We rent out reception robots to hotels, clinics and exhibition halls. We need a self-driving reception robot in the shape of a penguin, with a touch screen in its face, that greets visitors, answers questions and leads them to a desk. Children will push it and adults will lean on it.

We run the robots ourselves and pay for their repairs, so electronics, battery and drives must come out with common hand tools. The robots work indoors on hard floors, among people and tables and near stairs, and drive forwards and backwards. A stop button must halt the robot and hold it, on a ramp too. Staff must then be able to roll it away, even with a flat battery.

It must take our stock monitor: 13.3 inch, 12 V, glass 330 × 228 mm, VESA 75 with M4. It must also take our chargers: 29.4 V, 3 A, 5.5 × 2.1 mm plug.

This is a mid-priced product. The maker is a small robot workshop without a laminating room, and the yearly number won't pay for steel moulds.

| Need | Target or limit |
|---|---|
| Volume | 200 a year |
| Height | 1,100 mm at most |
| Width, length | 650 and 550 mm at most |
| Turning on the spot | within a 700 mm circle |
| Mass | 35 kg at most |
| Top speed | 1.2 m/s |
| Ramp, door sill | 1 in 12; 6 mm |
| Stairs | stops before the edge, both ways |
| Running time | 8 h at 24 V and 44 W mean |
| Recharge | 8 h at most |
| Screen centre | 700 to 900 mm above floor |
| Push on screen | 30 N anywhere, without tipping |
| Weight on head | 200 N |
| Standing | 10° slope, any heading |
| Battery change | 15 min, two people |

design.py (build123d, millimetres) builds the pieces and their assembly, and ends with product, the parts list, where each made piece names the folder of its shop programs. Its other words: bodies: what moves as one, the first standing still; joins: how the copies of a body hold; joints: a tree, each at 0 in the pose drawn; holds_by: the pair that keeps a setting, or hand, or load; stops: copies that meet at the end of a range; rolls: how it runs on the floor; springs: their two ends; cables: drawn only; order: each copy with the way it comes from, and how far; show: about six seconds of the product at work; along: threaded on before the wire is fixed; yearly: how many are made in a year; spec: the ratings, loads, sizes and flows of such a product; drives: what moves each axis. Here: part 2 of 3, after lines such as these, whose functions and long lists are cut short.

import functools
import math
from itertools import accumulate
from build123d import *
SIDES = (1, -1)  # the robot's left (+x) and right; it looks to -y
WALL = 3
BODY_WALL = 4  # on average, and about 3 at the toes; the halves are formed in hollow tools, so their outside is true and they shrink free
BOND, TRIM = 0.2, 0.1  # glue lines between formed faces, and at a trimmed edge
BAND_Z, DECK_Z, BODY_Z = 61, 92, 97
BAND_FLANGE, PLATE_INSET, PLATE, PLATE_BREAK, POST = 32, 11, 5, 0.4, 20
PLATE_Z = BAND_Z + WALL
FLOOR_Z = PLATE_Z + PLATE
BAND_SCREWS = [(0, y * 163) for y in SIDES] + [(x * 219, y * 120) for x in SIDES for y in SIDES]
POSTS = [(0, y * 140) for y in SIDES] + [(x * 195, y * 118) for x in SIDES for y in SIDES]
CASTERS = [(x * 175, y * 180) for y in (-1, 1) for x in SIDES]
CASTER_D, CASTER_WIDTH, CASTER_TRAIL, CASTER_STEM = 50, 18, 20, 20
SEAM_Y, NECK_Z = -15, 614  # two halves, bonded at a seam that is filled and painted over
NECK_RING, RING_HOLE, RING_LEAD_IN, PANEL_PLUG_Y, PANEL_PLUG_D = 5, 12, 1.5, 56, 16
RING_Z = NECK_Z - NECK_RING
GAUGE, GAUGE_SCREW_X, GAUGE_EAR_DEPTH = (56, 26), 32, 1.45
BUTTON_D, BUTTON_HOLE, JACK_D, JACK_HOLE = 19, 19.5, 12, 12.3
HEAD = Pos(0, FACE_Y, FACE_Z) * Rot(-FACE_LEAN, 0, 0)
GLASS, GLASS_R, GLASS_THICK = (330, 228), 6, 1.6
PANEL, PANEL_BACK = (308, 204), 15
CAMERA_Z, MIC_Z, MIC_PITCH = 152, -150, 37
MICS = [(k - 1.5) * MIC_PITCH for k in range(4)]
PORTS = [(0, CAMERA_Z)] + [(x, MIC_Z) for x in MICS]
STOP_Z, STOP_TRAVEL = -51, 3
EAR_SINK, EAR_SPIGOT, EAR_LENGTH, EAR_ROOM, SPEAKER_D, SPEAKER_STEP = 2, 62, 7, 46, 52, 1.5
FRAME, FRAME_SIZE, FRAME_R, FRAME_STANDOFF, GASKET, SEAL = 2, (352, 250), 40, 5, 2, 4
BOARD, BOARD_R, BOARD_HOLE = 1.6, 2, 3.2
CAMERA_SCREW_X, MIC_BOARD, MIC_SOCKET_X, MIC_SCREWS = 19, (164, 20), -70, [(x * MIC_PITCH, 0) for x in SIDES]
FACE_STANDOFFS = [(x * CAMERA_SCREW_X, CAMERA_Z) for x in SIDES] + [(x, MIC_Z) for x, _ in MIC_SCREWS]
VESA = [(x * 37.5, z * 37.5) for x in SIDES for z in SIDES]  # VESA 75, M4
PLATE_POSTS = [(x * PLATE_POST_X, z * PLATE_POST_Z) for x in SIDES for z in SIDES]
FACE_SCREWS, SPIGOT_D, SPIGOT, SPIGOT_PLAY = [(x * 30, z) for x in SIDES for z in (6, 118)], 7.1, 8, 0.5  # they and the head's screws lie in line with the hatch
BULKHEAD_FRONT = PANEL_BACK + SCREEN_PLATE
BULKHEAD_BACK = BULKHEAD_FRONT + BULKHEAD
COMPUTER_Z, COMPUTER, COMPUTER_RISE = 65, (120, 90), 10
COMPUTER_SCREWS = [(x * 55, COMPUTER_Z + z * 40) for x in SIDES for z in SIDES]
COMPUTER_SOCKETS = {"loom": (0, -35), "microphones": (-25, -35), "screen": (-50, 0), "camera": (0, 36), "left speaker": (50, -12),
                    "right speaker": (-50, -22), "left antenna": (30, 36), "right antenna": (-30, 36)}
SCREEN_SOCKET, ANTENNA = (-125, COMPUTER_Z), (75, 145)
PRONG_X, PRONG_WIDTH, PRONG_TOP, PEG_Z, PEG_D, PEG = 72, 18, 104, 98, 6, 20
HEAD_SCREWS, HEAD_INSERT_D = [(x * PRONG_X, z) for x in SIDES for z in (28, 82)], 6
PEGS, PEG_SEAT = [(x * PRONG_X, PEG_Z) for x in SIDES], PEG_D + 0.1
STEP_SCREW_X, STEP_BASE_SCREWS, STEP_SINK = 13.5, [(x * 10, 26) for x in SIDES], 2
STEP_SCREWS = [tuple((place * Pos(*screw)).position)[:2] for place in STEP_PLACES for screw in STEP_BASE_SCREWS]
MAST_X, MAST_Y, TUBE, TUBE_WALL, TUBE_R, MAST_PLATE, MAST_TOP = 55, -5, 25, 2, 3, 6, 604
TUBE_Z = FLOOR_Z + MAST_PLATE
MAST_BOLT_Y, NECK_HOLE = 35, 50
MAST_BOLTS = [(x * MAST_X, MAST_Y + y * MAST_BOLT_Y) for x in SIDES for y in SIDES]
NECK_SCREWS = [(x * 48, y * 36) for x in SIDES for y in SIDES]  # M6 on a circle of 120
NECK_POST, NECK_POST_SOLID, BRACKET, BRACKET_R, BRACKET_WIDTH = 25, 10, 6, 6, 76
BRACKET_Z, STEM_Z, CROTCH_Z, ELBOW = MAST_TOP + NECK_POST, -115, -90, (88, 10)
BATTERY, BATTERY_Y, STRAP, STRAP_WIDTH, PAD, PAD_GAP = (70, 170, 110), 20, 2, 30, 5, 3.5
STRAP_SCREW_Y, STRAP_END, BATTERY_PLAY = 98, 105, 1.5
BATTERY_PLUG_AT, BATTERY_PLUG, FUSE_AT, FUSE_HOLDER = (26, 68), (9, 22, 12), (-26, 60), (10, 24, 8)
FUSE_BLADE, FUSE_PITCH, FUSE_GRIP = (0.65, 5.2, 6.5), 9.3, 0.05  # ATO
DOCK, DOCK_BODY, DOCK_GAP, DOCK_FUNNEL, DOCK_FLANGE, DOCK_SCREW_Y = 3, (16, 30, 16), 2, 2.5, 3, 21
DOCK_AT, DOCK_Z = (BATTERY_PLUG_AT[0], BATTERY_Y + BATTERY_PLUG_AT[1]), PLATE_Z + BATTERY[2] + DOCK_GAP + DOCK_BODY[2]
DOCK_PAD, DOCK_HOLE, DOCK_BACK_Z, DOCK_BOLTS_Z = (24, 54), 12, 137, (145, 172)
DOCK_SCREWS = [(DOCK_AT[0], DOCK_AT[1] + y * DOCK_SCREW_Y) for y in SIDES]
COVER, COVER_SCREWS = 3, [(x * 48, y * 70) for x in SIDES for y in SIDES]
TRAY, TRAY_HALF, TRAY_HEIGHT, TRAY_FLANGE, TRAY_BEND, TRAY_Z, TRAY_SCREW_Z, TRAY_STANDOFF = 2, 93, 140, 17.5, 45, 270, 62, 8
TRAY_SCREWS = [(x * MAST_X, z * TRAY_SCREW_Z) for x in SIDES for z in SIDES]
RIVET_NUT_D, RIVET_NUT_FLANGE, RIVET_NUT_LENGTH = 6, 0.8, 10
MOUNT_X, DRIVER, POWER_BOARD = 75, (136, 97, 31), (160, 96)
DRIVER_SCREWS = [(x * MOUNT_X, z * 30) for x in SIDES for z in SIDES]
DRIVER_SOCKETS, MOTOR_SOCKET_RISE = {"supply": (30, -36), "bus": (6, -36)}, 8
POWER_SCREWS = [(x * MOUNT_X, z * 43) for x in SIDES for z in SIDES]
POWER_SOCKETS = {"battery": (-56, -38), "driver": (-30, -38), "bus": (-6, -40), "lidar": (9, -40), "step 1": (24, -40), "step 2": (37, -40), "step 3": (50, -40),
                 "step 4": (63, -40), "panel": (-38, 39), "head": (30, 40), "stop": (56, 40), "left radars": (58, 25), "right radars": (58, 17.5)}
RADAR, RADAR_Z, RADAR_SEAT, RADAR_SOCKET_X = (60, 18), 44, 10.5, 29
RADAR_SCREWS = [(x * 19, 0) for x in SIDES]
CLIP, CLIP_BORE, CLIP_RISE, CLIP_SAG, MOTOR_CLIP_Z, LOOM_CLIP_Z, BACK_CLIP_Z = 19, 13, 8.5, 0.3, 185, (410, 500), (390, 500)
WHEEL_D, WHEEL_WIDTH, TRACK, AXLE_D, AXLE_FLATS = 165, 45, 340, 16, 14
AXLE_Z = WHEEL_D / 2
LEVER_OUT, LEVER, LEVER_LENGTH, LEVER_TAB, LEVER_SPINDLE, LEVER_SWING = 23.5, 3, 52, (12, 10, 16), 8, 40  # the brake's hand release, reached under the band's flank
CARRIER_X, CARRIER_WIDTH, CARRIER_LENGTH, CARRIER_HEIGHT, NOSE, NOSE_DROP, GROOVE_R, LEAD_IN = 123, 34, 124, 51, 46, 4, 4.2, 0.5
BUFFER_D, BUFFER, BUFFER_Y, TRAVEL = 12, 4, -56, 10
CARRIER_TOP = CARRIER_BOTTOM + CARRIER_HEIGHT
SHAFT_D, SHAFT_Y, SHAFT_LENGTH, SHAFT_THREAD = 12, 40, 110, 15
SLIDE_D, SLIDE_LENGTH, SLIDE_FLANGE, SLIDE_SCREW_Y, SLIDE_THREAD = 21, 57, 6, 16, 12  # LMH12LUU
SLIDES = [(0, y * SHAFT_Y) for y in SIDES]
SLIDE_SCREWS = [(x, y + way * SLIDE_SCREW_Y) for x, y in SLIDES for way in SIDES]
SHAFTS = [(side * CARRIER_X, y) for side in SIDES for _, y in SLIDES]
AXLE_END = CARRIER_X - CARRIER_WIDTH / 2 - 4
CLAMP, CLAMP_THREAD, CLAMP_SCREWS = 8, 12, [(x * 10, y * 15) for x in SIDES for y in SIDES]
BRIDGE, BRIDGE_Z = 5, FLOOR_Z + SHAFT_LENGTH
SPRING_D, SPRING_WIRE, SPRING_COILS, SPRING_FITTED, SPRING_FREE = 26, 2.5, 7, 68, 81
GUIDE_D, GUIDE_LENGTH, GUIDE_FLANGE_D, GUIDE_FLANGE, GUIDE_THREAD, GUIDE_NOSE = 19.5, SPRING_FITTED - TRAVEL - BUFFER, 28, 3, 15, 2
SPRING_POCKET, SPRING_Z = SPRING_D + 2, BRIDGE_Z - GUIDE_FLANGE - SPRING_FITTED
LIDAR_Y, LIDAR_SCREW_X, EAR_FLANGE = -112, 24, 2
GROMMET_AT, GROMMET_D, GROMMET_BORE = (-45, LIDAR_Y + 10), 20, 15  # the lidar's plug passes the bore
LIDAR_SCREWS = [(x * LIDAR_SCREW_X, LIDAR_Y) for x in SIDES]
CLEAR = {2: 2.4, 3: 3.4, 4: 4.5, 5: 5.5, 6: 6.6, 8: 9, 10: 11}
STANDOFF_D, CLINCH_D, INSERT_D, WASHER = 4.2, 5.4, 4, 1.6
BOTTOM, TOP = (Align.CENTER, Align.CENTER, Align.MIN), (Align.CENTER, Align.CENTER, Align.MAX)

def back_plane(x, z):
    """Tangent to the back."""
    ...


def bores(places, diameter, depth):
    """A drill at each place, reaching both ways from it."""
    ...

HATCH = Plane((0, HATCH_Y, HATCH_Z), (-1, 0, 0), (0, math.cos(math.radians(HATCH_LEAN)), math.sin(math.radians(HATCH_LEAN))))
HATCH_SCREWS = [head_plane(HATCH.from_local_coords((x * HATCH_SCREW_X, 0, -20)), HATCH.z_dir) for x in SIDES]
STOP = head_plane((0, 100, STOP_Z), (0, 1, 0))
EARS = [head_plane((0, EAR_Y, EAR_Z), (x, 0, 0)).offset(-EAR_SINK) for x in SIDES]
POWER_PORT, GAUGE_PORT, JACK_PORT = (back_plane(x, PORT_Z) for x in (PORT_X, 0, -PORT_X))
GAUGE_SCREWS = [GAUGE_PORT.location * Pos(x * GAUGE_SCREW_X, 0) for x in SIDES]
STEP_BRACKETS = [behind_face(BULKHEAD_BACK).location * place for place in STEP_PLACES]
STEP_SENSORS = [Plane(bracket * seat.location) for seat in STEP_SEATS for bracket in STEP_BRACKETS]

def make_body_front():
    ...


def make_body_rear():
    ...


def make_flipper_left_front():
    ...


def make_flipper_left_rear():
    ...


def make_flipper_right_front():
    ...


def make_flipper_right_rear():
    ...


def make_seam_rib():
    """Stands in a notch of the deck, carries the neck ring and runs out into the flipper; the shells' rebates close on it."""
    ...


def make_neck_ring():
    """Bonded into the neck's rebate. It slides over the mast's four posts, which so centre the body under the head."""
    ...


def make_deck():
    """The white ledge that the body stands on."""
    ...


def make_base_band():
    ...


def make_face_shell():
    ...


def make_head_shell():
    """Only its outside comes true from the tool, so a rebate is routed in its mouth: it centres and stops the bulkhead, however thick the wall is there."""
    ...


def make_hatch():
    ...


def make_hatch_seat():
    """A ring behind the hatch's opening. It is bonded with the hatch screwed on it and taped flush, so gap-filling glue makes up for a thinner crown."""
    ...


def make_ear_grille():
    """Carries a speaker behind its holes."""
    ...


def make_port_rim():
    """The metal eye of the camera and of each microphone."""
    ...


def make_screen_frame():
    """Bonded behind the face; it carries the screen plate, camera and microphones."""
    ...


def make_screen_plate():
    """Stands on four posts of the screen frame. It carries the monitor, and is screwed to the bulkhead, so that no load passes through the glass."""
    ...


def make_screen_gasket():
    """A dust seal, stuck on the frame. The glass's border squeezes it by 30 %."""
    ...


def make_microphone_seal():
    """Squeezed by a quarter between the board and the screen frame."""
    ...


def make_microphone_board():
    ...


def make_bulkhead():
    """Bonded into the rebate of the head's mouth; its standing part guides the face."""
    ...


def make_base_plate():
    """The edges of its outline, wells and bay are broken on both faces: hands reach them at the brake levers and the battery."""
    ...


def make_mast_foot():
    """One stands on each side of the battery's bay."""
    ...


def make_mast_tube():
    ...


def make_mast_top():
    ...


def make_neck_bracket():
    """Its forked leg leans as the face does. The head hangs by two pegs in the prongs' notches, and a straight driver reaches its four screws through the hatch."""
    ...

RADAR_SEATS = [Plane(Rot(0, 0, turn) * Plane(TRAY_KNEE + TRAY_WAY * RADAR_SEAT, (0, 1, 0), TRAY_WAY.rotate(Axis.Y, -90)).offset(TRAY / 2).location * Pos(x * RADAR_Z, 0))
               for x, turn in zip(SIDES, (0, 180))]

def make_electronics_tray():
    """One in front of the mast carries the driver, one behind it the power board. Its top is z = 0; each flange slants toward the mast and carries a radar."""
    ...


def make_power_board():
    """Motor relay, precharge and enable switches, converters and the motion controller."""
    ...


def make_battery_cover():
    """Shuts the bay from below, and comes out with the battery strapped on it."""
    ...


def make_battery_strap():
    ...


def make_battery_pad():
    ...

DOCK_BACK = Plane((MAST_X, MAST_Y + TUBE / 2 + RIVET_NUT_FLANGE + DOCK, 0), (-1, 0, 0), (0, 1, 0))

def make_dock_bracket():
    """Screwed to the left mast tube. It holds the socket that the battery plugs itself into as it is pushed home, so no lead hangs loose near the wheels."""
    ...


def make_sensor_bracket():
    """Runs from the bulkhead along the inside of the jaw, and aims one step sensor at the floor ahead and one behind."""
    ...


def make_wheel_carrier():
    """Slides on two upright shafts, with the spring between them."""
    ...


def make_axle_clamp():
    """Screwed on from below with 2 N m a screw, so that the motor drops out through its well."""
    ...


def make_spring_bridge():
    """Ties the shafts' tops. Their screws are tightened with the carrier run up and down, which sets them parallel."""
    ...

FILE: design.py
def make_spring_guide():
    """Seats the spring's top, and ends the wheel's rise."""
    with BuildPart() as guide:
        Cylinder(GUIDE_FLANGE_D / 2, GUIDE_FLANGE, align=TOP)
        Cylinder(GUIDE_D / 2, GUIDE_FLANGE + GUIDE_LENGTH, align=TOP)
        chamfer(guide.faces().sort_by(Axis.Z)[0].edges(), GUIDE_NOSE)
        Hole(5 / 2, GUIDE_THREAD)
        Hole(4.2 / 2, GUIDE_THREAD + 3)
    return guide.part


def make_suspension_spring():
    with BuildPart() as spring:
        Cylinder(SPRING_D / 2, SPRING_FITTED, align=BOTTOM)
        Hole(SPRING_D / 2 - SPRING_WIRE)
    return spring.part


# Bought units

def turned(*outline):
    """A solid about Z through the points (radius, z)."""
    with BuildPart() as part:
        with BuildSketch(Plane.XZ):
            Polygon(*outline, align=None)
        revolve(axis=Axis.Z)
    return part.part


def ring(inside, outside, start, end):
    return turned((inside / 2, start), (outside / 2, start), (outside / 2, end), (inside / 2, end))


def make_hub_stator():
    """The hub motor's axis is Z, with +Z outboard: hollow axle, carrier and 27 wound poles."""
    end, collar = AXLE_END - TRACK / 2, CARRIER_X + CARRIER_WIDTH / 2 - TRACK / 2
    with BuildPart() as stator:
        with BuildSketch(Plane.XY.offset(end)):
            Circle(AXLE_D / 2)
            Rectangle(AXLE_D, AXLE_FLATS, mode=Mode.INTERSECT)
        extrude(amount=collar - end)
        add(turned((0, collar), (11, collar), (11, -23), (7.5, -23), (7.5, -8), (10, -8), (10, -2), (33, -2), (33, -12), (38, -12), (38, 12), (33, 12), (33, 2),
                   (10, 2), (10, 8), (7.5, 8), (7.5, 17), (0, 17)))
        with BuildSketch():
            with PolarLocations(46, 27):
                Rectangle(19, 7)
        extrude(amount=12, both=True)
        with Locations((0, 0, end)):
            Cylinder(4.5, 12, align=BOTTOM, mode=Mode.SUBTRACT)
        Cylinder(LEVER_SPINDLE / 2 + 0.03, LEVER_OUT, align=BOTTOM, mode=Mode.SUBTRACT)
    return stator.part


def make_hub_rotor():
    """Drum with 30 magnets."""
    with BuildPart() as rotor:
        add(turned((0, 22), (58, 22), (66, 20), (66, -17), (60, -17), (60, 18), (21, 18), (21, 8), (16, 8), (16, 17), (13, 17), (13, 18.5), (0, 18.5)))
        Hole(LEVER_SPINDLE / 2 + 0.5)
        with BuildSketch():
            with PolarLocations(58.6, 30):
                Rectangle(4, 10)
        extrude(amount=12, both=True)
    return rotor.part


def make_hub_cover():
    return turned((9, -21), (66, -21), (66, -17), (21, -17), (21, -8), (16, -8), (16, -17), (13, -17), (13, -18), (9, -18))


def make_hub_encoder():
    """Hall sensors and the encoder's pick-up, on the stator."""
    return ring(46, 62, -5, -2)


def make_hub_brake():
    """Magnet, springs and armature, on the stator."""
    return ring(43, 65, 2, 16.2)


def make_brake_lever():
    """Its spindle turns a cam in the stator, which draws the armature off the lining without current. It stays there, and its switch then blocks the drive."""
    with BuildPart() as lever:
        Cylinder(LEVER_SPINDLE / 2, LEVER_OUT, align=BOTTOM)
        with BuildSketch(Plane.XY.offset(LEVER_OUT)):
            Circle(LEVER_SPINDLE)
            Rectangle(LEVER_TAB[0], LEVER_LENGTH, align=(Align.CENTER, Align.MAX))
        extrude(amount=LEVER)
        with BuildSketch(Plane.XY.offset(LEVER_OUT)):
            with Locations((0, LEVER_TAB[1] / 2 - LEVER_LENGTH)):
                RectangleRounded(*LEVER_TAB[:2], 3)
        extrude(amount=LEVER_TAB[2])
    return lever.part


def make_hub_lining():
    """The brake's friction ring, on the drum."""
    return ring(45, 65, 16.5, 18)


def make_hub_bearing_inner():
    """Of a 6002; its balls and seals count with the outer ring."""
    return ring(15, 20.4, 0, 9)


def make_hub_bearing_outer():
    return ring(20.6, 32, 0, 9)


def make_tyre():
    with BuildPart() as tyre:
        Cylinder(WHEEL_D / 2, WHEEL_WIDTH)
        fillet(tyre.edges().filter_by(GeomType.CIRCLE), 10)
        Hole(66)
        add([ring(WHEEL_D - 4, WHEEL_D + 2, z - 1, z + 1) for z in (-7, 7)], mode=Mode.SUBTRACT)
    return tyre.part


def make_caster_stem():
    """M10 stem and upper race; the origin lies on the floor."""
    return turned((0, PLATE_Z + CASTER_STEM), (5, PLATE_Z + CASTER_STEM), (5, PLATE_Z), (15, PLATE_Z), (19, 62), (19, 59), (5, 59), (5, 53.9), (8, 53.9), (8, 52), (0, 52))


def make_caster_fork():
    axle, cheek = (-CASTER_TRAIL, CASTER_D / 2), CASTER_WIDTH / 2 + 1
    with BuildPart() as fork:
        with BuildSketch(Plane.YZ):
            Polygon((-15, 56), (axle[0] - 7, axle[1]), (axle[0] + 5, axle[1] - 5), (15, 50), (15, 56), align=None)
            with Locations(axle):
                Circle(7.5)
        extrude(amount=cheek + 2, both=True)
        Box(2 * cheek, 100, 2 * PLATE_Z, mode=Mode.SUBTRACT)
        add(ring(10.2, 38, 54, 58.9))
        with Locations(Plane.YZ * Pos(*axle)):
            Cylinder(3, 2 * cheek)
            with Locations(*[(0, 0, x * (cheek + 3.5)) for x in SIDES]):
                Cylinder(5, 3)
    return fork.part


def make_caster_wheel():
    with BuildPart() as wheel:
        Cylinder(CASTER_D / 2, CASTER_WIDTH)
        fillet(wheel.edges().filter_by(GeomType.CIRCLE), 5)
        Cylinder(7, CASTER_WIDTH + 1.8)
        Hole(3.05)
    return wheel.part


def socketed(part, places, level, size=(10, 6, 7)):
    """The unit with a keyed socket at each place."""
    with BuildPart() as unit:
        add(part)
        with Locations(*[(x, y, level) for x, y in places]):
            Box(*size, align=BOTTOM)
    return unit.part


def make_screen():
    """Touch monitor; +Z looks out of the face."""
    with BuildPart() as screen:
        with BuildSketch():
            RectangleRounded(*GLASS, GLASS_R)
        extrude(amount=-GLASS_THICK)
        with BuildSketch():
            RectangleRounded(*PANEL, 4)
        extrude(amount=-PANEL_BACK)
        add(bores([Pos(x, z, -PANEL_BACK) for x, z in VESA], 4, 8), mode=Mode.SUBTRACT)
    return socketed(screen.part, [SCREEN_SOCKET], -PANEL_BACK - 7, (20, 8, 7))


def make_camera():
    """Its lens points to -Z."""
    with BuildPart() as camera:
        Box(50, 20, BOARD, align=BOTTOM)
        Box(9, 9, 2.5, align=TOP)
        Cylinder(2.3, 6.5, align=TOP)
        with Locations(*[(x * CAMERA_SCREW_X, 0) for x in SIDES]):
            Hole(BOARD_HOLE / 2)
    return socketed(camera.part, [(0, 0)], BOARD, (10, 5, 5))


def make_computer():
    """Runs speech, screen and navigation, within reach of the hatch."""
    with BuildPart() as computer:
        Box(*COMPUTER, BOARD, align=BOTTOM)
        with Locations(*[(x, z - COMPUTER_Z) for x, z in COMPUTER_SCREWS]):
            Hole(BOARD_HOLE / 2)
        Box(44, 40, 5, align=BOTTOM)
        with GridLocations(6, 0, 8, 1):
            Box(2, 40, 16, align=BOTTOM)
    return socketed(computer.part, [(-x, z) for x, z in COMPUTER_SOCKETS.values()], BOARD)


def make_radar():
    """Four look through the belly's plastic, a quarter turn apart, for table tops, seats and people above the lidar's plane and behind the wheels' shadows."""
    with BuildPart() as radar:
        Box(*RADAR, BOARD, align=BOTTOM)
        Box(15, 15, BOARD + 1, align=BOTTOM)
        with Locations(*RADAR_SCREWS):
            Hole(BOARD_HOLE / 2)
    return socketed(radar.part, [(x * RADAR_SOCKET_X, 0) for x in SIDES], BOARD, (4, 10, 3.2))


def make_speaker():
    """Its cone looks along +Z."""
    return turned((0, -7), (8, -8), (23, -1), (23, 0), (SPEAKER_D / 2, 0), (SPEAKER_D / 2, -3), (24, -3), (14, -12), (18, -12), (18, -24), (0, -24))


def make_antenna():
    """A film with a coaxial socket."""
    with BuildPart() as antenna:
        Box(50, 12, 0.5, align=BOTTOM)
    return socketed(antenna.part, [(0, 0)], 0.5, (4, 4, 2))


def make_battery():
    """42 cells of 3.2 Ah; on top stand the plug and the holder of the fuse that lies between it and the cells."""
    with BuildPart() as battery:
        Box(*BATTERY, align=BOTTOM)
        fillet(battery.edges().filter_by(Axis.X), 5)
        with Locations((*FUSE_AT, BATTERY[2])):
            Box(*FUSE_HOLDER, align=BOTTOM)
            with Locations((0, 0, FUSE_HOLDER[2])), GridLocations(0, FUSE_PITCH, 1, 2):
                Box(*(size - FUSE_GRIP for size in FUSE_BLADE[:2]), FUSE_BLADE[2], align=TOP, mode=Mode.SUBTRACT)
        with Locations((*BATTERY_PLUG_AT, BATTERY[2])):
            Box(*BATTERY_PLUG, align=BOTTOM)
        chamfer(battery.faces().sort_by(Axis.Z)[-1].edges(), 1)
    return battery.part


def make_battery_fuse():
    """Its blades hang under z = 0."""
    with BuildPart() as fuse:
        Box(5, 19, 6, align=BOTTOM)
        with Locations((0, 0, 6)):
            Box(6, 19, 1.5, align=BOTTOM)
        with GridLocations(0, FUSE_PITCH, 1, 2):
            Box(*FUSE_BLADE, align=TOP)
    return fuse.part


def make_battery_socket():
    """Hangs under z = 0. Its insert floats 2 each way, and its funnel finds the battery's plug."""
    wide, long, high = BATTERY_PLUG
    with BuildPart() as socket:
        Box(*DOCK_BODY, align=TOP)
        with Locations((0, 0, -DOCK_BODY[2])):
            Box(wide + 0.1, long + 0.1, high - DOCK_GAP + 1.5, align=BOTTOM, mode=Mode.SUBTRACT)
        chamfer(socket.faces().sort_by(Axis.Z)[0].inner_wires()[0].edges(), DOCK_FUNNEL)
        with BuildSketch():
            RectangleRounded(DOCK_BODY[0], 2 * DOCK_SCREW_Y + 10, 3)
        extrude(amount=-DOCK_FLANGE)
        with Locations(*[(0, y * DOCK_SCREW_Y) for y in SIDES]):
            Hole(BOARD_HOLE / 2)
        Cylinder(DOCK_HOLE / 2 - 0.25, 2 * DOCK, align=BOTTOM)
    return socket.part


def make_motor_driver():
    """Its flange gives its heat to the tray."""
    with BuildPart() as driver:
        Box(2 * MOUNT_X + 12, DRIVER[1], 2, align=BOTTOM)
        Box(*DRIVER, align=BOTTOM)
        with Locations(*[(x * MAST_X, -DRIVER[1] / 2, MOTOR_SOCKET_RISE) for x in SIDES]):
            Box(18, 14, 9)
        with Locations(*DRIVER_SCREWS):
            Hole(CLEAR[4] / 2)
    return socketed(driver.part, DRIVER_SOCKETS.values(), DRIVER[2], (18, 9, 7))


def sensor_ears(spacing, width):
    with BuildPart() as ears:
        with BuildSketch():
            SlotCenterToCenter(2 * spacing, width)
        extrude(amount=-EAR_FLANGE)
        with Locations((-spacing, 0), (spacing, 0)):
            Hole(BOARD_HOLE / 2)
    return ears.part


def make_lidar():
    """Hangs under the base plate."""
    with BuildPart() as lidar:
        add(sensor_ears(LIDAR_SCREW_X, 8))
        Box(38, 38, 20, align=TOP)
        Cylinder(17.5, 34, align=TOP)
    return socketed(lidar.part, [(-21, GROMMET_AT[1] - LIDAR_Y)], -16, (4, 8, 6))


def make_step_sensor():
    """It looks along -Z."""
    with BuildPart() as sensor:
        add(sensor_ears(STEP_SCREW_X, 7))
        Box(20, 14, 7, align=TOP)
        with Locations((-3.2, 0), (3.2, 0)):
            Cylinder(2.8, 9, align=TOP)
    return socketed(sensor.part, [(0, 0)], 0, (8, 4.5, 6))


def make_stop_switch():
    switch = turned((0, -32), (7.5, -32), (7.5, -22), (BUTTON_D / 2, -22), (BUTTON_D / 2, 0), (11, 0), (11, 4), (6.1, 4), (6.1, -9), (0, -9))
    return socketed(switch, [(0, 0)], -38, (12, 6, 6))


def make_stop_cap():
    skirt = 4 + STOP_TRAVEL
    with BuildPart() as cap:
        add(turned((0, -5), (6, -5), (6, skirt), (12, skirt), (12, 15), (14.5, 17), (14.5, 23), (0, 23)))
        fillet(cap.faces().sort_by(Axis.Z)[-1].edges(), 3)
    return cap.part


def make_power_button():
    return turned((0, -28), (7.5, -28), (7.5, -18), (BUTTON_D / 2, -18), (BUTTON_D / 2, 0), (10.8, 0), (10.8, 0.6), (9.5, 1.6), (7.8, 1.6), (7.8, 1), (7.4, 1), (7.4, 1.6), (0, 1.6))


def make_charging_jack():
    """For a 5.5 x 2.1 barrel plug, which opens its switch contact."""
    return turned((0, -20), (4.5, -20), (4.5, -13), (JACK_D / 2, -13), (JACK_D / 2, 0), (7.2, 0), (7.2, 1.8), (2.9, 1.8), (2.9, -8), (1, -8), (1, 0), (0, 0))


def make_panel_plug():
    """Ends the leads of button, gauge and jack at the neck, where a hand joins them once the body is on."""
    return turned((0, -18), (5, -18), (5, -11), (PANEL_PLUG_D / 2, -11), (PANEL_PLUG_D / 2, 0), (9.5, 0), (9.5, 1.5), (8, 1.5), (8, 7), (6.5, 7), (6.5, 0), (0, 0))


def make_battery_gauge():
    with BuildPart() as gauge:
        with BuildSketch(Plane.XY.offset(2)):
            RectangleRounded(*GAUGE, 2)
        extrude(amount=-14)
        with BuildSketch(Plane.XY.offset(-GAUGE_EAR_DEPTH)):
            for x in SIDES:
                Polygon((x * 27, -7), (x * 35.5, -1), (x * 35.5, 1), (x * 27, 7), align=None)
        extrude(amount=2)
        with Locations((0, 0, 2)):
            Box(GAUGE[0] - 10, GAUGE[1] - 10, 1, mode=Mode.SUBTRACT)
        with Locations(*[(x * GAUGE_SCREW_X, 0) for x in SIDES]):
            Hole(1.2)
    return socketed(gauge.part, [(0, 0)], -17, (8, 5, 5))


def make_grommet(hole, grip, bore):
    """Pushed in from above, by its tapered lip."""
    rim, lip = hole / 2 + 2, 1.5
    return turned((bore / 2, -lip), (hole / 2 - 0.5, -lip), (hole / 2 + 0.6, 0), (hole / 2, 0), (hole / 2, grip), (rim, grip), (rim, grip + lip), (bore / 2, grip + lip))


def make_cable_clip():
    """Cables run along Y."""
    with BuildPart() as clip:
        Box(CLIP, CLIP, 1.5, align=BOTTOM)
        with BuildSketch(Plane.XZ):
            with Locations((0, CLIP_RISE)):
                Circle(CLIP_BORE / 2 + 1.3)
                Circle(CLIP_BORE / 2, mode=Mode.SUBTRACT)
            with Locations((0, CLIP_RISE + CLIP_BORE / 2)):
                Rectangle(1, 4, mode=Mode.SUBTRACT)
        extrude(amount=2.5, both=True)
    return clip.part


def make_guide_shaft():
    """Hardened and ground, and tapped at both ends."""
    with BuildPart() as shaft:
        Cylinder(SHAFT_D / 2, SHAFT_LENGTH, align=BOTTOM)
        chamfer(shaft.edges().filter_by(GeomType.CIRCLE), LEAD_IN)
        add(bores([(0, 0, 0), (0, 0, SHAFT_LENGTH)], 6, SHAFT_THREAD), mode=Mode.SUBTRACT)
    return shaft.part


def make_linear_bearing():
    """Its flange stands on z = 0."""
    with BuildPart() as bearing:
        with BuildSketch():
            Circle(21)
            Rectangle(27, 42, mode=Mode.INTERSECT)
        extrude(amount=SLIDE_FLANGE)
        Cylinder(SLIDE_D / 2 - 0.01, SLIDE_LENGTH - SLIDE_FLANGE, align=TOP)
        Hole(SHAFT_D / 2 + 0.02)
        with Locations(*[(0, y * SLIDE_SCREW_Y) for y in SIDES]):
            Hole(CLEAR[4] / 2)
    return bearing.part


def make_buffer():
    return turned((0, 0), (BUFFER_D / 2, 0), (BUFFER_D / 2 - 0.7, -BUFFER), (0, -BUFFER))


# Fasteners. Screws that go into tapped metal are bought with a nylon locking patch, since liquid thread locker would craze the ABS

def keyed(part, level, key):
    """With a hexagon socket."""
    with BuildPart() as screw:
        add(part)
        with BuildSketch(Plane.XY.offset(level)):
            RegularPolygon(key / 2, 6, major_radius=False)
        extrude(amount=-0.55 * key, mode=Mode.SUBTRACT)
    return screw.part


def shank(d, length):
    return [(0, -length), (0.4 * d, -length), (d / 2, 0.1 * d - length)]


def make_button_screw(d, length):
    head, high, key = {3: (5.7, 1.65, 2), 4: (7.6, 2.2, 2.5), 5: (9.5, 2.75, 3), 6: (10.5, 3.3, 4)}[d]
    return keyed(turned(*shank(d, length), (d / 2, 0), (head / 2, 0), (head / 2, 0.15 * high), (0.41 * head, 0.6 * high), (0.24 * head, high), (0, high)), high, key)


def make_cap_screw(d, length):
    head, key = {5: (8.5, 4), 8: (13, 6)}[d]
    return keyed(turned(*shank(d, length), (d / 2, 0), (head / 2, 0), (head / 2, d), (0, d)), d, key)


def make_hatch_screw():
    return keyed(turned(*shank(3, 8), (1.5, -1.86), (3.36, 0), (0, 0)), 0, 2)


def make_gauge_screw():
    return turned(*shank(2, 10), (1, 0), (2, 0), (2, 0.7), (1.2, 1.6), (0, 1.6))


def make_peg():
    return turned((0, 0), (2.4, 0), (PEG_D / 2, 0.6), (PEG_D / 2, PEG - 0.6), (2.4, PEG), (0, PEG))


def make_nut(d, flats, height, collar=0):
    with BuildPart() as nut:
        with BuildSketch():
            RegularPolygon(flats / 2, 6, major_radius=False)
        extrude(amount=height)
        add(turned((0, 0), (flats / 2, 0), (0.6 * flats, 0.08 * flats), (0.6 * flats, height), (0, height)), mode=Mode.INTERSECT)
        Cylinder(0.47 * flats, height + collar, align=BOTTOM)
        Hole(d / 2)
    return nut.part


def make_spacer(d, flats, height, solid):
    """Male and female; its tapped hole ends so far above its foot."""
    with BuildPart() as spacer:
        add(Pos(0, 0, height) * Rot(180, 0, 0) * make_nut(d, flats, height))
        with Locations((0, 0, -8)):
            Cylinder(d / 2, 8 + solid, align=BOTTOM)
    return spacer.part


def make_clinch_nut():
    return turned((2, -0.9), (CLINCH_D / 2, -0.9), (CLINCH_D / 2, 0), (3.95, 0), (3.95, 2), (2, 2))


def make_rivet_nut():
    rim = RIVET_NUT_D / 2
    return turned((2, -RIVET_NUT_LENGTH), (rim, -RIVET_NUT_LENGTH), (rim, 0), (4.5, 0), (4.5, RIVET_NUT_FLANGE), (2.2, RIVET_NUT_FLANGE), (2.2, -4), (2, -4))


# Places. A screw's head looks along its +Z.

FLIP, FORWARD, BACKWARD, LEFTWARD = Rot(180, 0, 0), Plane.XZ.location, Plane((0, 0, 0), (-1, 0, 0), (0, 1, 0)).location, Plane.YZ.location
SIDE_TURNS = [Rot(0, 0, 0), Rot(0, 0, 180)]
HUBS = [turn * Pos(TRACK / 2, 0, AXLE_Z) * LEFTWARD for turn in SIDE_TURNS]
SPRINGS = [Pos(x * CARRIER_X, 0) for x in SIDES]
CARRIERS = [place * Pos(0, 0, AXLE_Z) for place in SPRINGS]
MAST_FRONT, MAST_REAR = Pos(0, MAST_Y - TUBE / 2, 0) * FORWARD, Pos(0, MAST_Y + TUBE / 2, 0) * BACKWARD
ON_DRIVER, ON_BOARD_TRAY = TRAYS = [face * Pos(0, TRAY_Z, RIVET_NUT_FLANGE + TRAY) for face in (MAST_FRONT, MAST_REAR)]
ON_POWER_BOARD = ON_BOARD_TRAY * Pos(0, 0, TRAY_STANDOFF - TRAY)
ON_RADARS = [tray * seat.offset(TRAY_STANDOFF - TRAY).location for tray in TRAYS for seat in RADAR_SEATS]  # front left and right, rear right and left

ON_COVER, ON_PANEL_PLUG = Pos(0, BATTERY_Y, PLATE_Z), Pos(0, PANEL_PLUG_Y, NECK_Z)
BOARDS_Y, COMPUTER_Y = WALL + FRAME_STANDOFF, BULKHEAD_BACK + COMPUTER_RISE
BACK_CLIPS = [back_plane(0, z).offset(-BODY_WALL - CLIP_SAG).location * FLIP for z in BACK_CLIP_Z]
NUT_DEPTH, BUTTON_SINK = {"stop": 3.4, "power": 4.4, "jack": 4.3, "gauge": 6.1}, 0.15  # the shell curves under each nut and flange


def in_head(x, y, z, turn=BACKWARD):
    return HEAD * Pos(x, y, z) * turn


if __name__ == "__main__":
    body_front, body_rear, seam_rib, deck, base_band = make_body_front(), make_body_rear(), make_seam_rib(), make_deck(), make_base_band()
    flipper_left_front, flipper_left_rear = make_flipper_left_front(), make_flipper_left_rear()
    flipper_right_front, flipper_right_rear = make_flipper_right_front(), make_flipper_right_rear()
    ear_grille, port_rim, microphone_seal, speaker, antenna = make_ear_grille(), make_port_rim(), make_microphone_seal(), make_speaker(), make_antenna()
    mast_foot, mast_tube, wheel_carrier, axle_clamp = make_mast_foot(), make_mast_tube(), make_wheel_carrier(), make_axle_clamp()
    spring_bridge, spring_guide, spring, buffer = make_spring_bridge(), make_spring_guide(), make_suspension_spring(), make_buffer()
    guide_shaft, linear_bearing, step_sensor, radar, brake_lever = make_guide_shaft(), make_linear_bearing(), make_step_sensor(), make_radar(), make_brake_lever()
    stator, rotor, hub_cover, encoder, tyre = make_hub_stator(), make_hub_rotor(), make_hub_cover(), make_hub_encoder(), make_tyre()
    brake, lining, inner_ring, outer_ring = make_hub_brake(), make_hub_lining(), make_hub_bearing_inner(), make_hub_bearing_outer()
    caster_stem, caster_fork, caster_wheel = make_caster_stem(), make_caster_fork(), make_caster_wheel()
    m3x6, m3x8, m3x12, m4x8, m4x10, m4x12, m4x16 = (make_button_screw(*size) for size in ((3, 6), (3, 8), (3, 12), (4, 8), (4, 10), (4, 12), (4, 16)))
    m5x8, m5x12, m5x16, m6x12, m6x16 = (make_button_screw(*size) for size in ((5, 8), (5, 12), (5, 16), (6, 12), (6, 16)))
    m5x20, m8x25, hatch_screw, gauge_screw, peg = make_cap_screw(5, 20), make_cap_screw(8, 25), make_hatch_screw(), make_gauge_screw(), make_peg()
    nut_m2, nut_m5, nut_m8, nut_m10 = make_nut(2, 4, 1.6, 0.6), make_nut(5, 8, 4.7, 1.5), make_nut(8, 13, 6.8, 2.4), make_nut(10, 16, 8.4, 3)
    panel_nut, post, rivet_nut, clip = make_nut(BUTTON_D, 22, 3), make_nut(6, 13, POST), make_rivet_nut(), make_cable_clip()
    tray, sensor_bracket, clinch_nut = make_electronics_tray(), make_sensor_bracket(), make_clinch_nut()
    spacer, neck_post = make_spacer(3, 5.5, COMPUTER_RISE, 3), make_spacer(6, 10, NECK_POST, NECK_POST_SOLID)
    tray_standoff, frame_standoff, plate_post = (ring(3, STANDOFF_D, 0, length) for length in (TRAY_STANDOFF, FRAME_STANDOFF, PANEL_BACK - WALL))
    hatch_insert, head_insert, spigot = ring(3, INSERT_D, -4, 0), ring(5, HEAD_INSERT_D, -8, 0), ring(4, SPIGOT_D, 0, SPIGOT)
    washer, post_washer = ring(6.4, 12, 0, WASHER), ring(6.4, 17, 0, DECK_Z - FLOOR_Z - POST)

    assembly = Compound(children=[
        Pos(0, 0, PLATE_Z) * make_base_plate(),  # Base plate-1
        Pos(0, 0, DECK_Z) * base_band,  # Base band-1
        *[Pos(x, y, BAND_Z) * FLIP * m4x8 for x, y in BAND_SCREWS],  # Band screw
        Pos(*GROMMET_AT, PLATE_Z) * make_grommet(GROMMET_D, PLATE, GROMMET_BORE),  # Grommet-1
        *[Pos(x, y) * caster_stem for x, y in CASTERS],  # Caster stem
        *[Pos(x, y) * caster_fork for x, y in CASTERS],  # Caster fork
        *[Pos(x, y - CASTER_TRAIL, CASTER_D / 2) * LEFTWARD * caster_wheel for x, y in CASTERS],  # Caster wheel
        *[Pos(x, y, FLOOR_Z) * nut_m10 for x, y in CASTERS],  # Caster nut
        Pos(0, LIDAR_Y, PLATE_Z) * make_lidar(),  # Lidar-1
        *[Pos(x, y, PLATE_Z - EAR_FLANGE) * FLIP * m3x6 for x, y in LIDAR_SCREWS],  # Lidar screw

        *[Pos(x, y, FLOOR_Z) * guide_shaft for x, y in SHAFTS],  # Guide shaft
        *[Pos(x, y, PLATE_Z) * FLIP * m6x16 for x, y in SHAFTS],  # Shaft screw
        *[place * wheel_carrier for place in CARRIERS],  # Wheel carrier
        *[place * Pos(x, y, CARRIER_TOP) * linear_bearing for place in CARRIERS for x, y in SLIDES],  # Linear bearing
        *[place * Pos(x, y, CARRIER_TOP + SLIDE_FLANGE) * m4x16 for place in CARRIERS for x, y in SLIDE_SCREWS],  # Bearing screw
        *[place * Pos(0, 0, -AXLE_FLATS / 2) * axle_clamp for place in CARRIERS],  # Axle clamp
        *[place * Pos(x, y, -AXLE_FLATS / 2 - CLAMP) * FLIP * m5x20 for place in CARRIERS for x, y in CLAMP_SCREWS],  # Clamp screw
        *[hub * stator for hub in HUBS],  # Hub motor stator
        *[hub * encoder for hub in HUBS],  # Hub motor encoder
        *[hub * brake for hub in HUBS],  # Hub brake
        *[hub * Rot(0, 0, -LEVER_SWING / 2) * brake_lever for hub in HUBS],  # Hub brake lever
        *[hub * lining for hub in HUBS],  # Hub brake lining
        *[hub * rotor for hub in HUBS],  # Hub motor rotor
        *[hub * hub_cover for hub in HUBS],  # Hub motor cover
        *[hub * Pos(0, 0, z) * inner_ring for hub in HUBS for z in (-17, 8)],  # Hub bearing inner ring
        *[hub * Pos(0, 0, z) * outer_ring for hub in HUBS for z in (-17, 8)],  # Hub bearing outer ring
        *[hub * tyre for hub in HUBS],  # Tyre
        *[place * Pos(0, 0, SPRING_Z) * spring for place in SPRINGS],  # Suspension spring
        *[place * Pos(0, 0, BRIDGE_Z) * spring_bridge for place in SPRINGS],  # Spring bridge
        *[Pos(x, y, BRIDGE_Z + BRIDGE) * m6x16 for x, y in SHAFTS],  # Bridge screw
        *[place * Pos(0, 0, BRIDGE_Z) * spring_guide for place in SPRINGS],  # Spring guide
        *[place * Pos(0, 0, BRIDGE_Z + BRIDGE) * m5x16 for place in SPRINGS],  # Guide screw
        *[place * Pos(0, 0, BRIDGE_Z - GUIDE_FLANGE - GUIDE_LENGTH) * buffer for place in SPRINGS],  # Buffer
        *[place * Pos(0, BUFFER_Y, FLOOR_Z) * FLIP * buffer for place in SPRINGS],  # Buffer

        *[Pos(x * MAST_X, MAST_Y, FLOOR_Z) * mast_foot for x in SIDES],  # Mast foot
        *[Pos(x * MAST_X, MAST_Y, TUBE_Z) * mast_tube for x in SIDES],  # Mast tube
        Pos(0, MAST_Y, MAST_TOP - MAST_PLATE) * make_mast_top(),  # Mast top-1
        *[Pos(x, y, TUBE_Z) * m8x25 for x, y in MAST_BOLTS],  # Mast bolt
        *[Pos(x, y, PLATE_Z) * FLIP * nut_m8 for x, y in MAST_BOLTS],  # Mast nut
        *[Pos(x, MAST_Y + y, MAST_TOP) * neck_post for x, y in NECK_SCREWS],  # Neck post
        Pos(0, MAST_Y, BRACKET_Z) * make_neck_bracket(),  # Neck bracket-1
        *[Pos(x, MAST_Y + y, BRACKET_Z + BRACKET) * m6x16 for x, y in NECK_SCREWS],  # Neck screw
        Pos(0, MAST_Y, MAST_TOP - MAST_PLATE) * make_grommet(NECK_HOLE, MAST_PLATE, 44),  # Neck grommet-1
        *[MAST_FRONT * Pos(x * MAST_X, MOTOR_CLIP_Z) * clip for x in SIDES],  # Cable clip
        *[MAST_REAR * Pos(x * MAST_X, z) * clip for x in SIDES for z in LOOM_CLIP_Z],  # Cable clip
        Pos(0, 0, PLATE_Z) * make_battery_cover(),  # Battery cover-1
        *[Pos(x, y, PLATE_Z - COVER) * FLIP * m5x8 for x, y in COVER_SCREWS],  # Cover screw
        ON_COVER * make_battery(),  # Battery-1
        ON_COVER * Pos(*FUSE_AT, BATTERY[2] + FUSE_HOLDER[2]) * make_battery_fuse(),  # Battery fuse-1
        ON_COVER * make_battery_strap(),  # Battery strap-1
        ON_COVER * Pos(0, 0, BATTERY[2] + PAD_GAP) * make_battery_pad(),  # Battery pad-1
        *[ON_COVER * Pos(0, y * STRAP_SCREW_Y, -COVER) * FLIP * m5x12 for y in SIDES],  # Strap screw
        *[ON_COVER * Pos(0, y * STRAP_SCREW_Y, STRAP) * nut_m5 for y in SIDES],  # Strap nut
        *[place * Pos(x, z, -TRAY - RIVET_NUT_FLANGE) * rivet_nut for place in TRAYS for x, z in TRAY_SCREWS],  # Rivet nut
        *[MAST_REAR * Pos(-MAST_X, z) * rivet_nut for z in DOCK_BOLTS_Z],  # Rivet nut
        Pos() * make_dock_bracket(),  # Dock bracket-1
        *[DOCK_BACK.location * Pos(0, z) * m4x12 for z in DOCK_BOLTS_Z],  # Dock screw
        Pos(*DOCK_AT, DOCK_Z) * make_battery_socket(),  # Battery socket-1
        *[Pos(x, y, DOCK_Z - DOCK_FLANGE) * FLIP * m3x8 for x, y in DOCK_SCREWS],  # Socket screw
        *[place * tray for place in TRAYS],  # Electronics tray
        *[place * Pos(x, z) * m4x12 for place in TRAYS for x, z in TRAY_SCREWS],  # Tray screw
        *[ON_DRIVER * Pos(x, z, -TRAY) * FLIP * clinch_nut for x, z in DRIVER_SCREWS],  # Clinch nut
        ON_DRIVER * make_motor_driver(),  # Motor driver-1
        *[ON_DRIVER * Pos(x, z, 2) * m4x8 for x, z in DRIVER_SCREWS],  # Driver screw
        *[ON_POWER_BOARD * Pos(x, z, -TRAY_STANDOFF) * tray_standoff for x, z in POWER_SCREWS],  # Tray standoff
        ON_POWER_BOARD * make_power_board(),  # Power board-1
        *[ON_POWER_BOARD * Pos(x, z, BOARD) * m3x6 for x, z in POWER_SCREWS],  # Power board screw
        *[place * Pos(x, y, -TRAY_STANDOFF) * tray_standoff for place in ON_RADARS for x, y in RADAR_SCREWS],  # Tray standoff
        *[place * radar for place in ON_RADARS],  # Radar
        *[place * Pos(x, y, BOARD) * m3x6 for place in ON_RADARS for x, y in RADAR_SCREWS],  # Radar screw

        Pos(0, 0, DECK_Z) * deck,  # Deck-1
        *[Pos(x, y, FLOOR_Z) * post for x, y in POSTS],  # Deck post
        *[Pos(x, y, FLOOR_Z + POST) * post_washer for x, y in POSTS],  # Post washer
        *[Pos(x, y, BODY_Z) * washer for x, y in POSTS],  # Deck washer
        *[Pos(x, y, BODY_Z + WASHER) * m6x16 for x, y in POSTS],  # Deck screw
        *[Pos(x, y, PLATE_Z) * FLIP * m6x12 for x, y in POSTS],  # Body screw
        Pos() * body_front,  # Body front-1
        Pos() * body_rear,  # Body rear-1
        *[Pos(0, SEAM_Y) * turn * seam_rib for turn in SIDE_TURNS],  # Seam rib
        Pos() * flipper_left_front,  # Flipper left front-1
        Pos() * flipper_left_rear,  # Flipper left rear-1
        Pos() * flipper_right_front,  # Flipper right front-1
        Pos() * flipper_right_rear,  # Flipper right rear-1
        Pos(0, MAST_Y, RING_Z) * make_neck_ring(),  # Neck ring-1
        ON_PANEL_PLUG * make_panel_plug(),  # Panel plug-1
        ON_PANEL_PLUG * Pos(0, 0, -NECK_RING) * FLIP * make_nut(PANEL_PLUG_D, 19, 3),  # Plug nut-1
        *[place * clip for place in BACK_CLIPS],  # Cable clip
        POWER_PORT.offset(-BUTTON_SINK).location * make_power_button(),  # Power button-1
        POWER_PORT.offset(-NUT_DEPTH["power"]).location * FLIP * panel_nut,  # Panel nut-1
        GAUGE_PORT.location * make_battery_gauge(),  # Battery gauge-1
        *[place * Pos(0, 0, 2 - GAUGE_EAR_DEPTH) * gauge_screw for place in GAUGE_SCREWS],  # Gauge screw
        *[place * Pos(0, 0, -NUT_DEPTH["gauge"]) * FLIP * nut_m2 for place in GAUGE_SCREWS],  # Gauge nut
        JACK_PORT.location * make_charging_jack(),  # Charging jack-1
        JACK_PORT.offset(-NUT_DEPTH["jack"]).location * FLIP * make_nut(JACK_D, 18, 6),  # Jack nut-1

        HEAD * make_head_shell(),  # Head shell-1
        HEAD * make_bulkhead(),  # Bulkhead-1
        *[in_head(x, BULKHEAD_FRONT, z) * peg for x, z in PEGS],  # Head peg
        *[in_head(x, BULKHEAD_BACK, z) * head_insert for x, z in HEAD_SCREWS],  # Head insert
        *[in_head(x, BULKHEAD_BACK + BRACKET, z) * m5x12 for x, z in HEAD_SCREWS],  # Head screw
        *[HEAD * place * sensor_bracket for place in STEP_BRACKETS],  # Sensor bracket
        *[in_head(x, BULKHEAD_FRONT + STEP_SINK, z, FORWARD) * m3x12 for x, z in STEP_SCREWS],  # Bracket screw
        *[HEAD * seat.location * step_sensor for seat in STEP_SENSORS],  # Step sensor
        *[HEAD * seat.location * Pos(x * STEP_SCREW_X, 0, -EAR_FLANGE) * FLIP * m3x6 for seat in STEP_SENSORS for x in SIDES],  # Sensor screw
        HEAD * HATCH.location * make_hatch_seat(),  # Hatch seat-1
        *[HEAD * screw.offset(-WALL - BOND - 0.1).location * hatch_insert for screw in HATCH_SCREWS],  # Hatch insert
        HEAD * HATCH.location * make_hatch(),  # Hatch-1
        *[HEAD * screw.location * hatch_screw for screw in HATCH_SCREWS],  # Hatch screw
        HEAD * STOP.location * make_stop_switch(),  # Stop switch-1
        HEAD * STOP.location * make_stop_cap(),  # Stop cap-1
        HEAD * STOP.offset(-NUT_DEPTH["stop"]).location * FLIP * panel_nut,  # Panel nut-2
        *[HEAD * ear.location * ear_grille for ear in EARS],  # Ear grille
        *[HEAD * ear.offset(-SPEAKER_STEP).location * speaker for ear in EARS],  # Speaker
        *[in_head(x * ANTENNA[0], BULKHEAD_BACK, ANTENNA[1]) * antenna for x in SIDES],  # Antenna
        *[in_head(x, BULKHEAD_BACK, z) * spacer for x, z in COMPUTER_SCREWS],  # Computer spacer
        in_head(0, COMPUTER_Y, COMPUTER_Z) * make_computer(),  # Computer-1
        *[in_head(x, COMPUTER_Y + BOARD, z) * m3x6 for x, z in COMPUTER_SCREWS],  # Computer screw
        HEAD * make_face_shell(),  # Face shell-1
        *[in_head(x, 0, z, FORWARD) * port_rim for x, z in PORTS],  # Port rim
        in_head(0, WALL, 0, FORWARD) * make_screen_frame(),  # Screen frame-1
        *[in_head(x, WALL, z) * frame_standoff for x, z in FACE_STANDOFFS],  # Frame standoff
        in_head(0, WALL, 0, FORWARD) * make_screen_gasket(),  # Screen gasket-1
        in_head(0, 0, 0, FORWARD) * make_screen(),  # Screen-1
        *[in_head(x, WALL, z) * plate_post for x, z in PLATE_POSTS],  # Plate post
        in_head(0, PANEL_BACK, 0, FORWARD) * make_screen_plate(),  # Screen plate-1
        *[in_head(x, BULKHEAD_FRONT, z) * m3x8 for x, z in PLATE_POSTS],  # Plate screw
        *[in_head(x, BULKHEAD_FRONT, z) * m4x8 for x, z in VESA],  # Screen screw
        *[in_head(x, PANEL_BACK, z) * spigot for x, z in FACE_SCREWS],  # Face spigot
        *[in_head(x, BULKHEAD_BACK, z) * m4x10 for x, z in FACE_SCREWS],  # Face screw
        in_head(0, BOARDS_Y, CAMERA_Z) * make_camera(),  # Camera-1
        *[in_head(x, BOARDS_Y, MIC_Z, FORWARD) * microphone_seal for x in MICS],  # Microphone seal
        in_head(0, BOARDS_Y, MIC_Z) * make_microphone_board(),  # Microphone board-1
        *[in_head(x, BOARDS_Y + BOARD, z) * m3x6 for x, z in FACE_STANDOFFS],  # Face board screw
    ])


def copies(name, *numbers):
    return [f"{name}-{k}" for k in numbers]


def every(name, count):
    return copies(name, *range(1, count + 1))


def share(name, count, k):
    """The copies of the left (1) or right (2) side, which has count of them."""
    return copies(name, *range((k - 1) * count + 1, k * count + 1))


def made(name, material, finish, **more):
    return {name: {"folder": name.lower().replace(" ", "_"), "material": material, "finish": finish, **more}}


def bought(name, finish, material, grams, **more):
    return {"bought": name, "finish": finish, "material": material, "grams": grams, **more}


def thread(male, d, pitch, start, end, x=0, y=0):
    return {"male": male, "d": d, "pitch": pitch, "from": [x, y, start], "to": [x, y, end]}


def listed(vector):
    return [round(value, 3) for value in vector]


def put(names, way, travel):
    return {"put": [names] if isinstance(names, str) else names, "from": listed(way), "travel": travel}


def put_round(name, way, travel, onward):
    """Comes in round a corner."""
    return {"put": [name], "path": [listed(Vector(way) * travel), listed(Vector(onward).normalized() * 250)]}


def radar_steps(k):
    out = Plane(ON_RADARS[k - 1]).z_dir
    return [put(share("Tray standoff", 2, k + 2), -out, 20), put(f"Radar-{k}", out, 20), put(share("Radar screw", 2, k), out, 20)]


def head_point(*point):
    return Plane(HEAD).from_local_coords(point)


def head_way(plane):
    return Plane(HEAD * plane.location).z_dir


def cable(d, colour, *corners, ends_on="frame"):
    """Runs from corner to corner, with bends of a little over three diameters."""
    corners = [Vector(corner) for corner in corners]
    ways = [(b - a).normalized() for a, b in zip(corners, corners[1:])]
    through = [["frame", corners[0], ways[0]]]
    for corner, into, onward in zip(corners[1:], ways, ways[1:]):
        leg = 3.3 * d * math.tan(math.radians(into.get_angle(onward)) / 2)
        through += [["frame", corner - into * leg, into], ["frame", corner + onward * leg, onward]]
    through[-1][0] = ends_on
    through.append([ends_on, corners[-1], ways[-1]])
    return {"d": d, "finish": f"{colour} rubber", "through": [[body, listed(point), listed(way)] for body, point, way in through]}


def lead(place, x, y, height, out):
    """A socket's mouth, and the point where its cable first turns."""
    return [Plane(place).from_local_coords((x, y, z)) for z in (height, out)]


def power_lead(name, out):
    return lead(ON_POWER_BOARD, *POWER_SOCKETS[name], BOARD + 7, out)


def driver_lead(name, out):
    return lead(ON_DRIVER, *DRIVER_SOCKETS[name], DRIVER[2] + 7, out)


def computer_lead(name, out):
    x, z = COMPUTER_SOCKETS[name]
    return lead(in_head(0, COMPUTER_Y, COMPUTER_Z), -x, z, BOARD + 7, out)[::-1]


def tail_lead(place, length, out=22):
    return lead(place, 0, 0, -length, -length - out)[::-1]


def back_lead(x):
    """Up the inside of the back, through its clips, to the panel plug."""
    clipped = [Plane(place).from_local_coords((-x, down, CLIP_RISE)) for place, down in zip(BACK_CLIPS, (25, -20))]
    return [(5 * x, 168, 250), (x, 168, 300), *clipped, *lead(ON_PANEL_PLUG, 0.8 * x, 0, -18, -45)[::-1]]


def mast_lead(x, leaves, across, top, back=0):
    """Up the back of a tube, through its clips, and through the neck."""
    return [(x, LOOM_Y + back, 385), (x, LOOM_Y + back, leaves), (*across, leaves + 50), (*across, top)]


def step_lead(k, x, back, out):
    """From the power board up the mast, and along the inside of the jaw to a step sensor."""
    mouth, bend = power_lead(f"step {k}", out)
    return [mouth, bend, (x * 20 + bend.X, bend.Y, 345), *mast_lead(x * (MAST_X - 4), 520, (x * 14, MAST_Y + 1.5 * back), 665, back), *lead(HEAD * STEP_SENSORS[k - 1].location, 0, 0, 6, 36)[::-1]]


def radar_lead(k, up):
    """A radar's upper (1) or lower (-1) socket, and the point where its cable first turns."""
    middle = Plane(ON_RADARS[k - 1]).from_local_coords((0, 0, 2 * BOARD))
    return [middle + Vector(0, 0, up * (RADAR_SOCKET_X + far)) for far in (2, 20)]


UP, DOWN, REAR, AHEAD, FACING, NAPE = (0, 0, 1), (0, 0, -1), (0, 1, 0), (0, -1, 0), head_way(Plane.XZ), -head_way(Plane.XZ)
WHITE, BLUE, COATED, STEEL, ALUMINIUM = "white paint", "#0a7fc0 paint", "dark grey paint", "mild steel S235", "aluminium 6061-T6"
HUB_MOTOR = "brushless hub motor wheel 6.5 inch 24 V 150 W with Hall sensors, 1024-line encoder and spring-applied brake 4 N m with hand release"
PACK = "lithium-ion battery pack 24 V 19.2 Ah with protection board, thermistor, blade fuse holder and blind-mate plug"
CASTER = "swivel castor 50 mm with M10 stem, double ball race, 40 kg"
STOP_BUTTON = "emergency stop switch 19 mm, latching, twist to release, 2 NC, 24 V 3 A, with keyed socket"
UNDER_TRAYS, LOOM_Y, MOTOR_LEAD_Y = 190, MAST_Y + TUBE / 2 + CLIP_RISE, ON_DRIVER.position.Y - MOTOR_SOCKET_RISE
HANDS = list(zip((1, 2), SIDES, ("left", "right")))
CORNERS = list(zip((1, 2, 3, 4), CASTERS, ("front left", "front right", "rear left", "rear right")))
FLIPPERS = [(f"Flipper {hand} {half}", k, half) for k, _, hand in HANDS for half in ("front", "rear")]
ON_AXLE = {k: [f"Hub motor stator-{k}", f"Hub motor encoder-{k}", f"Hub brake-{k}", *share("Hub bearing inner ring", 2, k)] for k, _, _ in HANDS}
ON_WHEEL = {k: [f"Hub motor rotor-{k}", f"Hub motor cover-{k}", f"Hub brake lining-{k}", f"Tyre-{k}", *share("Hub bearing outer ring", 2, k)] for k, _, _ in HANDS}
IN_TRAY = {1: every("Clinch nut", 4) + share("Tray standoff", 4, 2), 2: every("Tray standoff", 4) + share("Tray standoff", 4, 3)}

product = {
    "name": "Penguin reception robot",
    "yearly": 200,
    "pieces": {
        **made("Body front", "ABS", WHITE), **made("Body rear", "ABS", WHITE), **made("Seam rib", "ABS", "white plastic"), **made("Deck", "ABS", WHITE),
        **made("Flipper left front", "ABS", WHITE), **made("Flipper left rear", "ABS", WHITE), **made("Flipper right front", "ABS", WHITE),
        **made("Flipper right rear", "ABS", WHITE), **made("Neck ring", "ABS", "white plastic"),
        **made("Base band", "ABS", BLUE), **made("Head shell", "ABS", WHITE), **made("Face shell", "ABS", WHITE), **made("Hatch", "ABS", BLUE),
        **made("Hatch seat", "ABS", "white plastic"), **made("Ear grille", "ABS", BLUE), **made("Bulkhead", "ABS", "white plastic"),
        **made("Port rim", ALUMINIUM, "aluminium"), **made("Screen frame", "aluminium 5052-H32", "aluminium"), **made("Screen plate", "aluminium 5052-H32", "aluminium"),
        **made("Screen gasket", "foam", "black foam"), **made("Microphone seal", "foam", "black foam"), **made("Battery pad", "foam", "black foam"),
        **made("Microphone board", "FR4", "green plastic"), **made("Power board", "FR4", "green plastic"),
        **made("Base plate", STEEL, COATED), **made("Mast foot", STEEL, COATED), **made("Mast tube", STEEL, COATED), **made("Mast top", STEEL, COATED),
        **made("Neck bracket", STEEL, "zinc steel"), **made("Battery strap", STEEL, "zinc steel"), **made("Electronics tray", "aluminium 5052-H32", "aluminium"),
        **made("Battery cover", STEEL, COATED), **made("Sensor bracket", STEEL, "zinc steel"), **made("Dock bracket", STEEL, "zinc steel"),
        **made("Wheel carrier", ALUMINIUM, "aluminium"), **made("Axle clamp", STEEL, "zinc steel"),
        **made("Spring bridge", STEEL, "zinc steel"), **made("Spring guide", ALUMINIUM, "aluminium"), **made("Suspension spring", "spring steel", "zinc steel"),

        "Hub motor stator": bought(HUB_MOTOR, "steel", "steel", 1150), "Hub motor encoder": bought(HUB_MOTOR, "green plastic", "FR4", 15),
        "Hub motor rotor": bought(HUB_MOTOR, "aluminium", "aluminium", 950), "Hub motor cover": bought(HUB_MOTOR, "aluminium", "aluminium", 160),
        "Hub bearing inner ring": bought(HUB_MOTOR, "steel", "steel", 10), "Hub bearing outer ring": bought(HUB_MOTOR, "steel", "steel", 20),
        "Hub brake": bought(HUB_MOTOR, "steel", "steel", 200), "Hub brake lining": bought(HUB_MOTOR, "dark grey plastic", "phenolic", 6),
        "Hub brake lever": bought(HUB_MOTOR, "zinc steel", "steel", 35), "Tyre": bought(HUB_MOTOR, "black rubber", "rubber", 450),
        "Caster stem": bought(CASTER, "zinc steel", "steel", 55, threads=[thread(True, 10, 1.5, PLATE_Z, PLATE_Z + CASTER_STEM)]),
        "Caster fork": bought(CASTER, "zinc steel", "steel", 75), "Caster wheel": bought(CASTER, "#5a524a plastic", "polyurethane", 40),
        "Linear bearing": bought("linear ball bearing LMH12LUU, flanged, sealed", "steel", "steel", 105),
        "Guide shaft": bought("linear shaft 12 g6 x 110, hardened and chromed, both ends tapped M6", "chrome", "steel", 91,
                              threads=[thread(False, 6, 1, 0, SHAFT_THREAD), thread(False, 6, 1, SHAFT_LENGTH, SHAFT_LENGTH - SHAFT_THREAD)]),
        "Neck post": bought("hexagon spacer M6 x 25, male and female", "zinc steel", "steel", 15, threads=[thread(True, 6, 1, 0, -8), thread(False, 6, 1, NECK_POST, NECK_POST_SOLID)]),
        "Deck post": bought("hexagon spacer M6 x 20, tapped through", "zinc steel", "steel", 19, threads=[thread(False, 6, 1, 0, POST)]),
        "Post washer": bought("DIN 7349 washer 6.4 x 17 x 3", "zinc steel", "steel", 4.6),
        "Rivet nut": bought("blind rivet nut M4, knurled, flat head", "zinc steel", "steel", 1.5, threads=[thread(False, 4, 0.7, -4, -RIVET_NUT_LENGTH)]),
        "Cable clip": bought("self-adhesive cable clip for bundles to 13 mm", "black plastic", "PA6", 1),
        "Computer spacer": bought("hexagon spacer M3 x 10, male and female", "brass", "brass", 2, threads=[thread(True, 3, 0.5, 0, -8), thread(False, 3, 0.5, COMPUTER_RISE, 3)]),
        "Panel nut": bought("panel nut M19 x 1", "nickel", "brass", 4, threads=[thread(False, BUTTON_D, 1, 0, 3)]),
        "Grommet": bought("cable grommet for a 20 mm hole", "black rubber", "rubber", 2), "Neck grommet": bought("cable grommet for a 50 mm hole", "black rubber", "rubber", 8),
        "Battery": bought(PACK, "#2a4f9e plastic", "lithium cells", 2600), "Battery fuse": bought("ATO blade fuse 20 A 32 V", "yellow plastic", "PA6", 1.5),
        "Battery socket": bought("blind-mate drawer connector, 2 poles, 35 A, floating", "black plastic", "PBT", 16),

        "Motor driver": bought("two-channel brushless servo driver 24 V, 15 A rated and 30 A peak a channel, RS485, enable input, two brake outputs", "black paint", "aluminium", 420),
        "Lidar": bought("360 degree lidar 5 V 1 W, 12 m", "black plastic", "ABS", 47), "Radar": bought("60 GHz radar module, 120 degrees, CAN, 5 V 0.5 W, 0.1 to 5 m", "green plastic", "FR4", 6),
        "Step sensor": bought("laser distance sensor 0.2 to 8 m, 2 degree beam, 5 V 0.35 W", "black plastic", "ABS", 5),
        "Screen": bought("open-frame touch monitor 13.3 inch 12 V 10 W, VESA 75", "black", "glass", 1350,
                         threads=[thread(False, 4, 0.7, -PANEL_BACK, 8 - PANEL_BACK, x, z) for x, z in VESA]),
        "Computer": bought("single-board computer 12 V 8 W with heat sink, wireless and amplifier", "green plastic", "FR4", 140),
        "Camera": bought("USB camera module 8 MP 5 V 1 W", "black plastic", "FR4", 8), "Speaker": bought("loudspeaker 52 mm 4 ohm 5 W", "black plastic", "steel", 70),
        "Antenna": bought("self-adhesive film antenna 2.4 and 5 GHz", "black plastic", "PET", 1),
        "Stop switch": bought(STOP_BUTTON, "chrome", "stainless steel", 25, threads=[thread(True, BUTTON_D, 1, 0, -22)]),
        "Stop cap": bought(STOP_BUTTON, "#b5161c paint", "aluminium", 12),
        "Power button": bought("latching push switch 19 mm 24 V 5 A", "stainless steel", "stainless steel", 22, threads=[thread(True, BUTTON_D, 1, 0, -18)]),
        "Charging jack": bought("panel socket 5.5 x 2.1 with switch contact, M12, 30 V 5 A", "black plastic", "brass", 8, threads=[thread(True, JACK_D, 1, 0, -13)]),
        "Panel plug": bought("panel connector GX16, 5 pins, keyed, 5 A", "nickel", "zinc", 10, threads=[thread(True, PANEL_PLUG_D, 1, 0, -11)]),
        "Plug nut": bought("panel nut M16 x 1", "nickel", "brass", 3, threads=[thread(False, PANEL_PLUG_D, 1, 0, 3)]),
        "Battery gauge": bought("battery gauge 24 V 0.1 W", "black plastic", "ABS", 20),
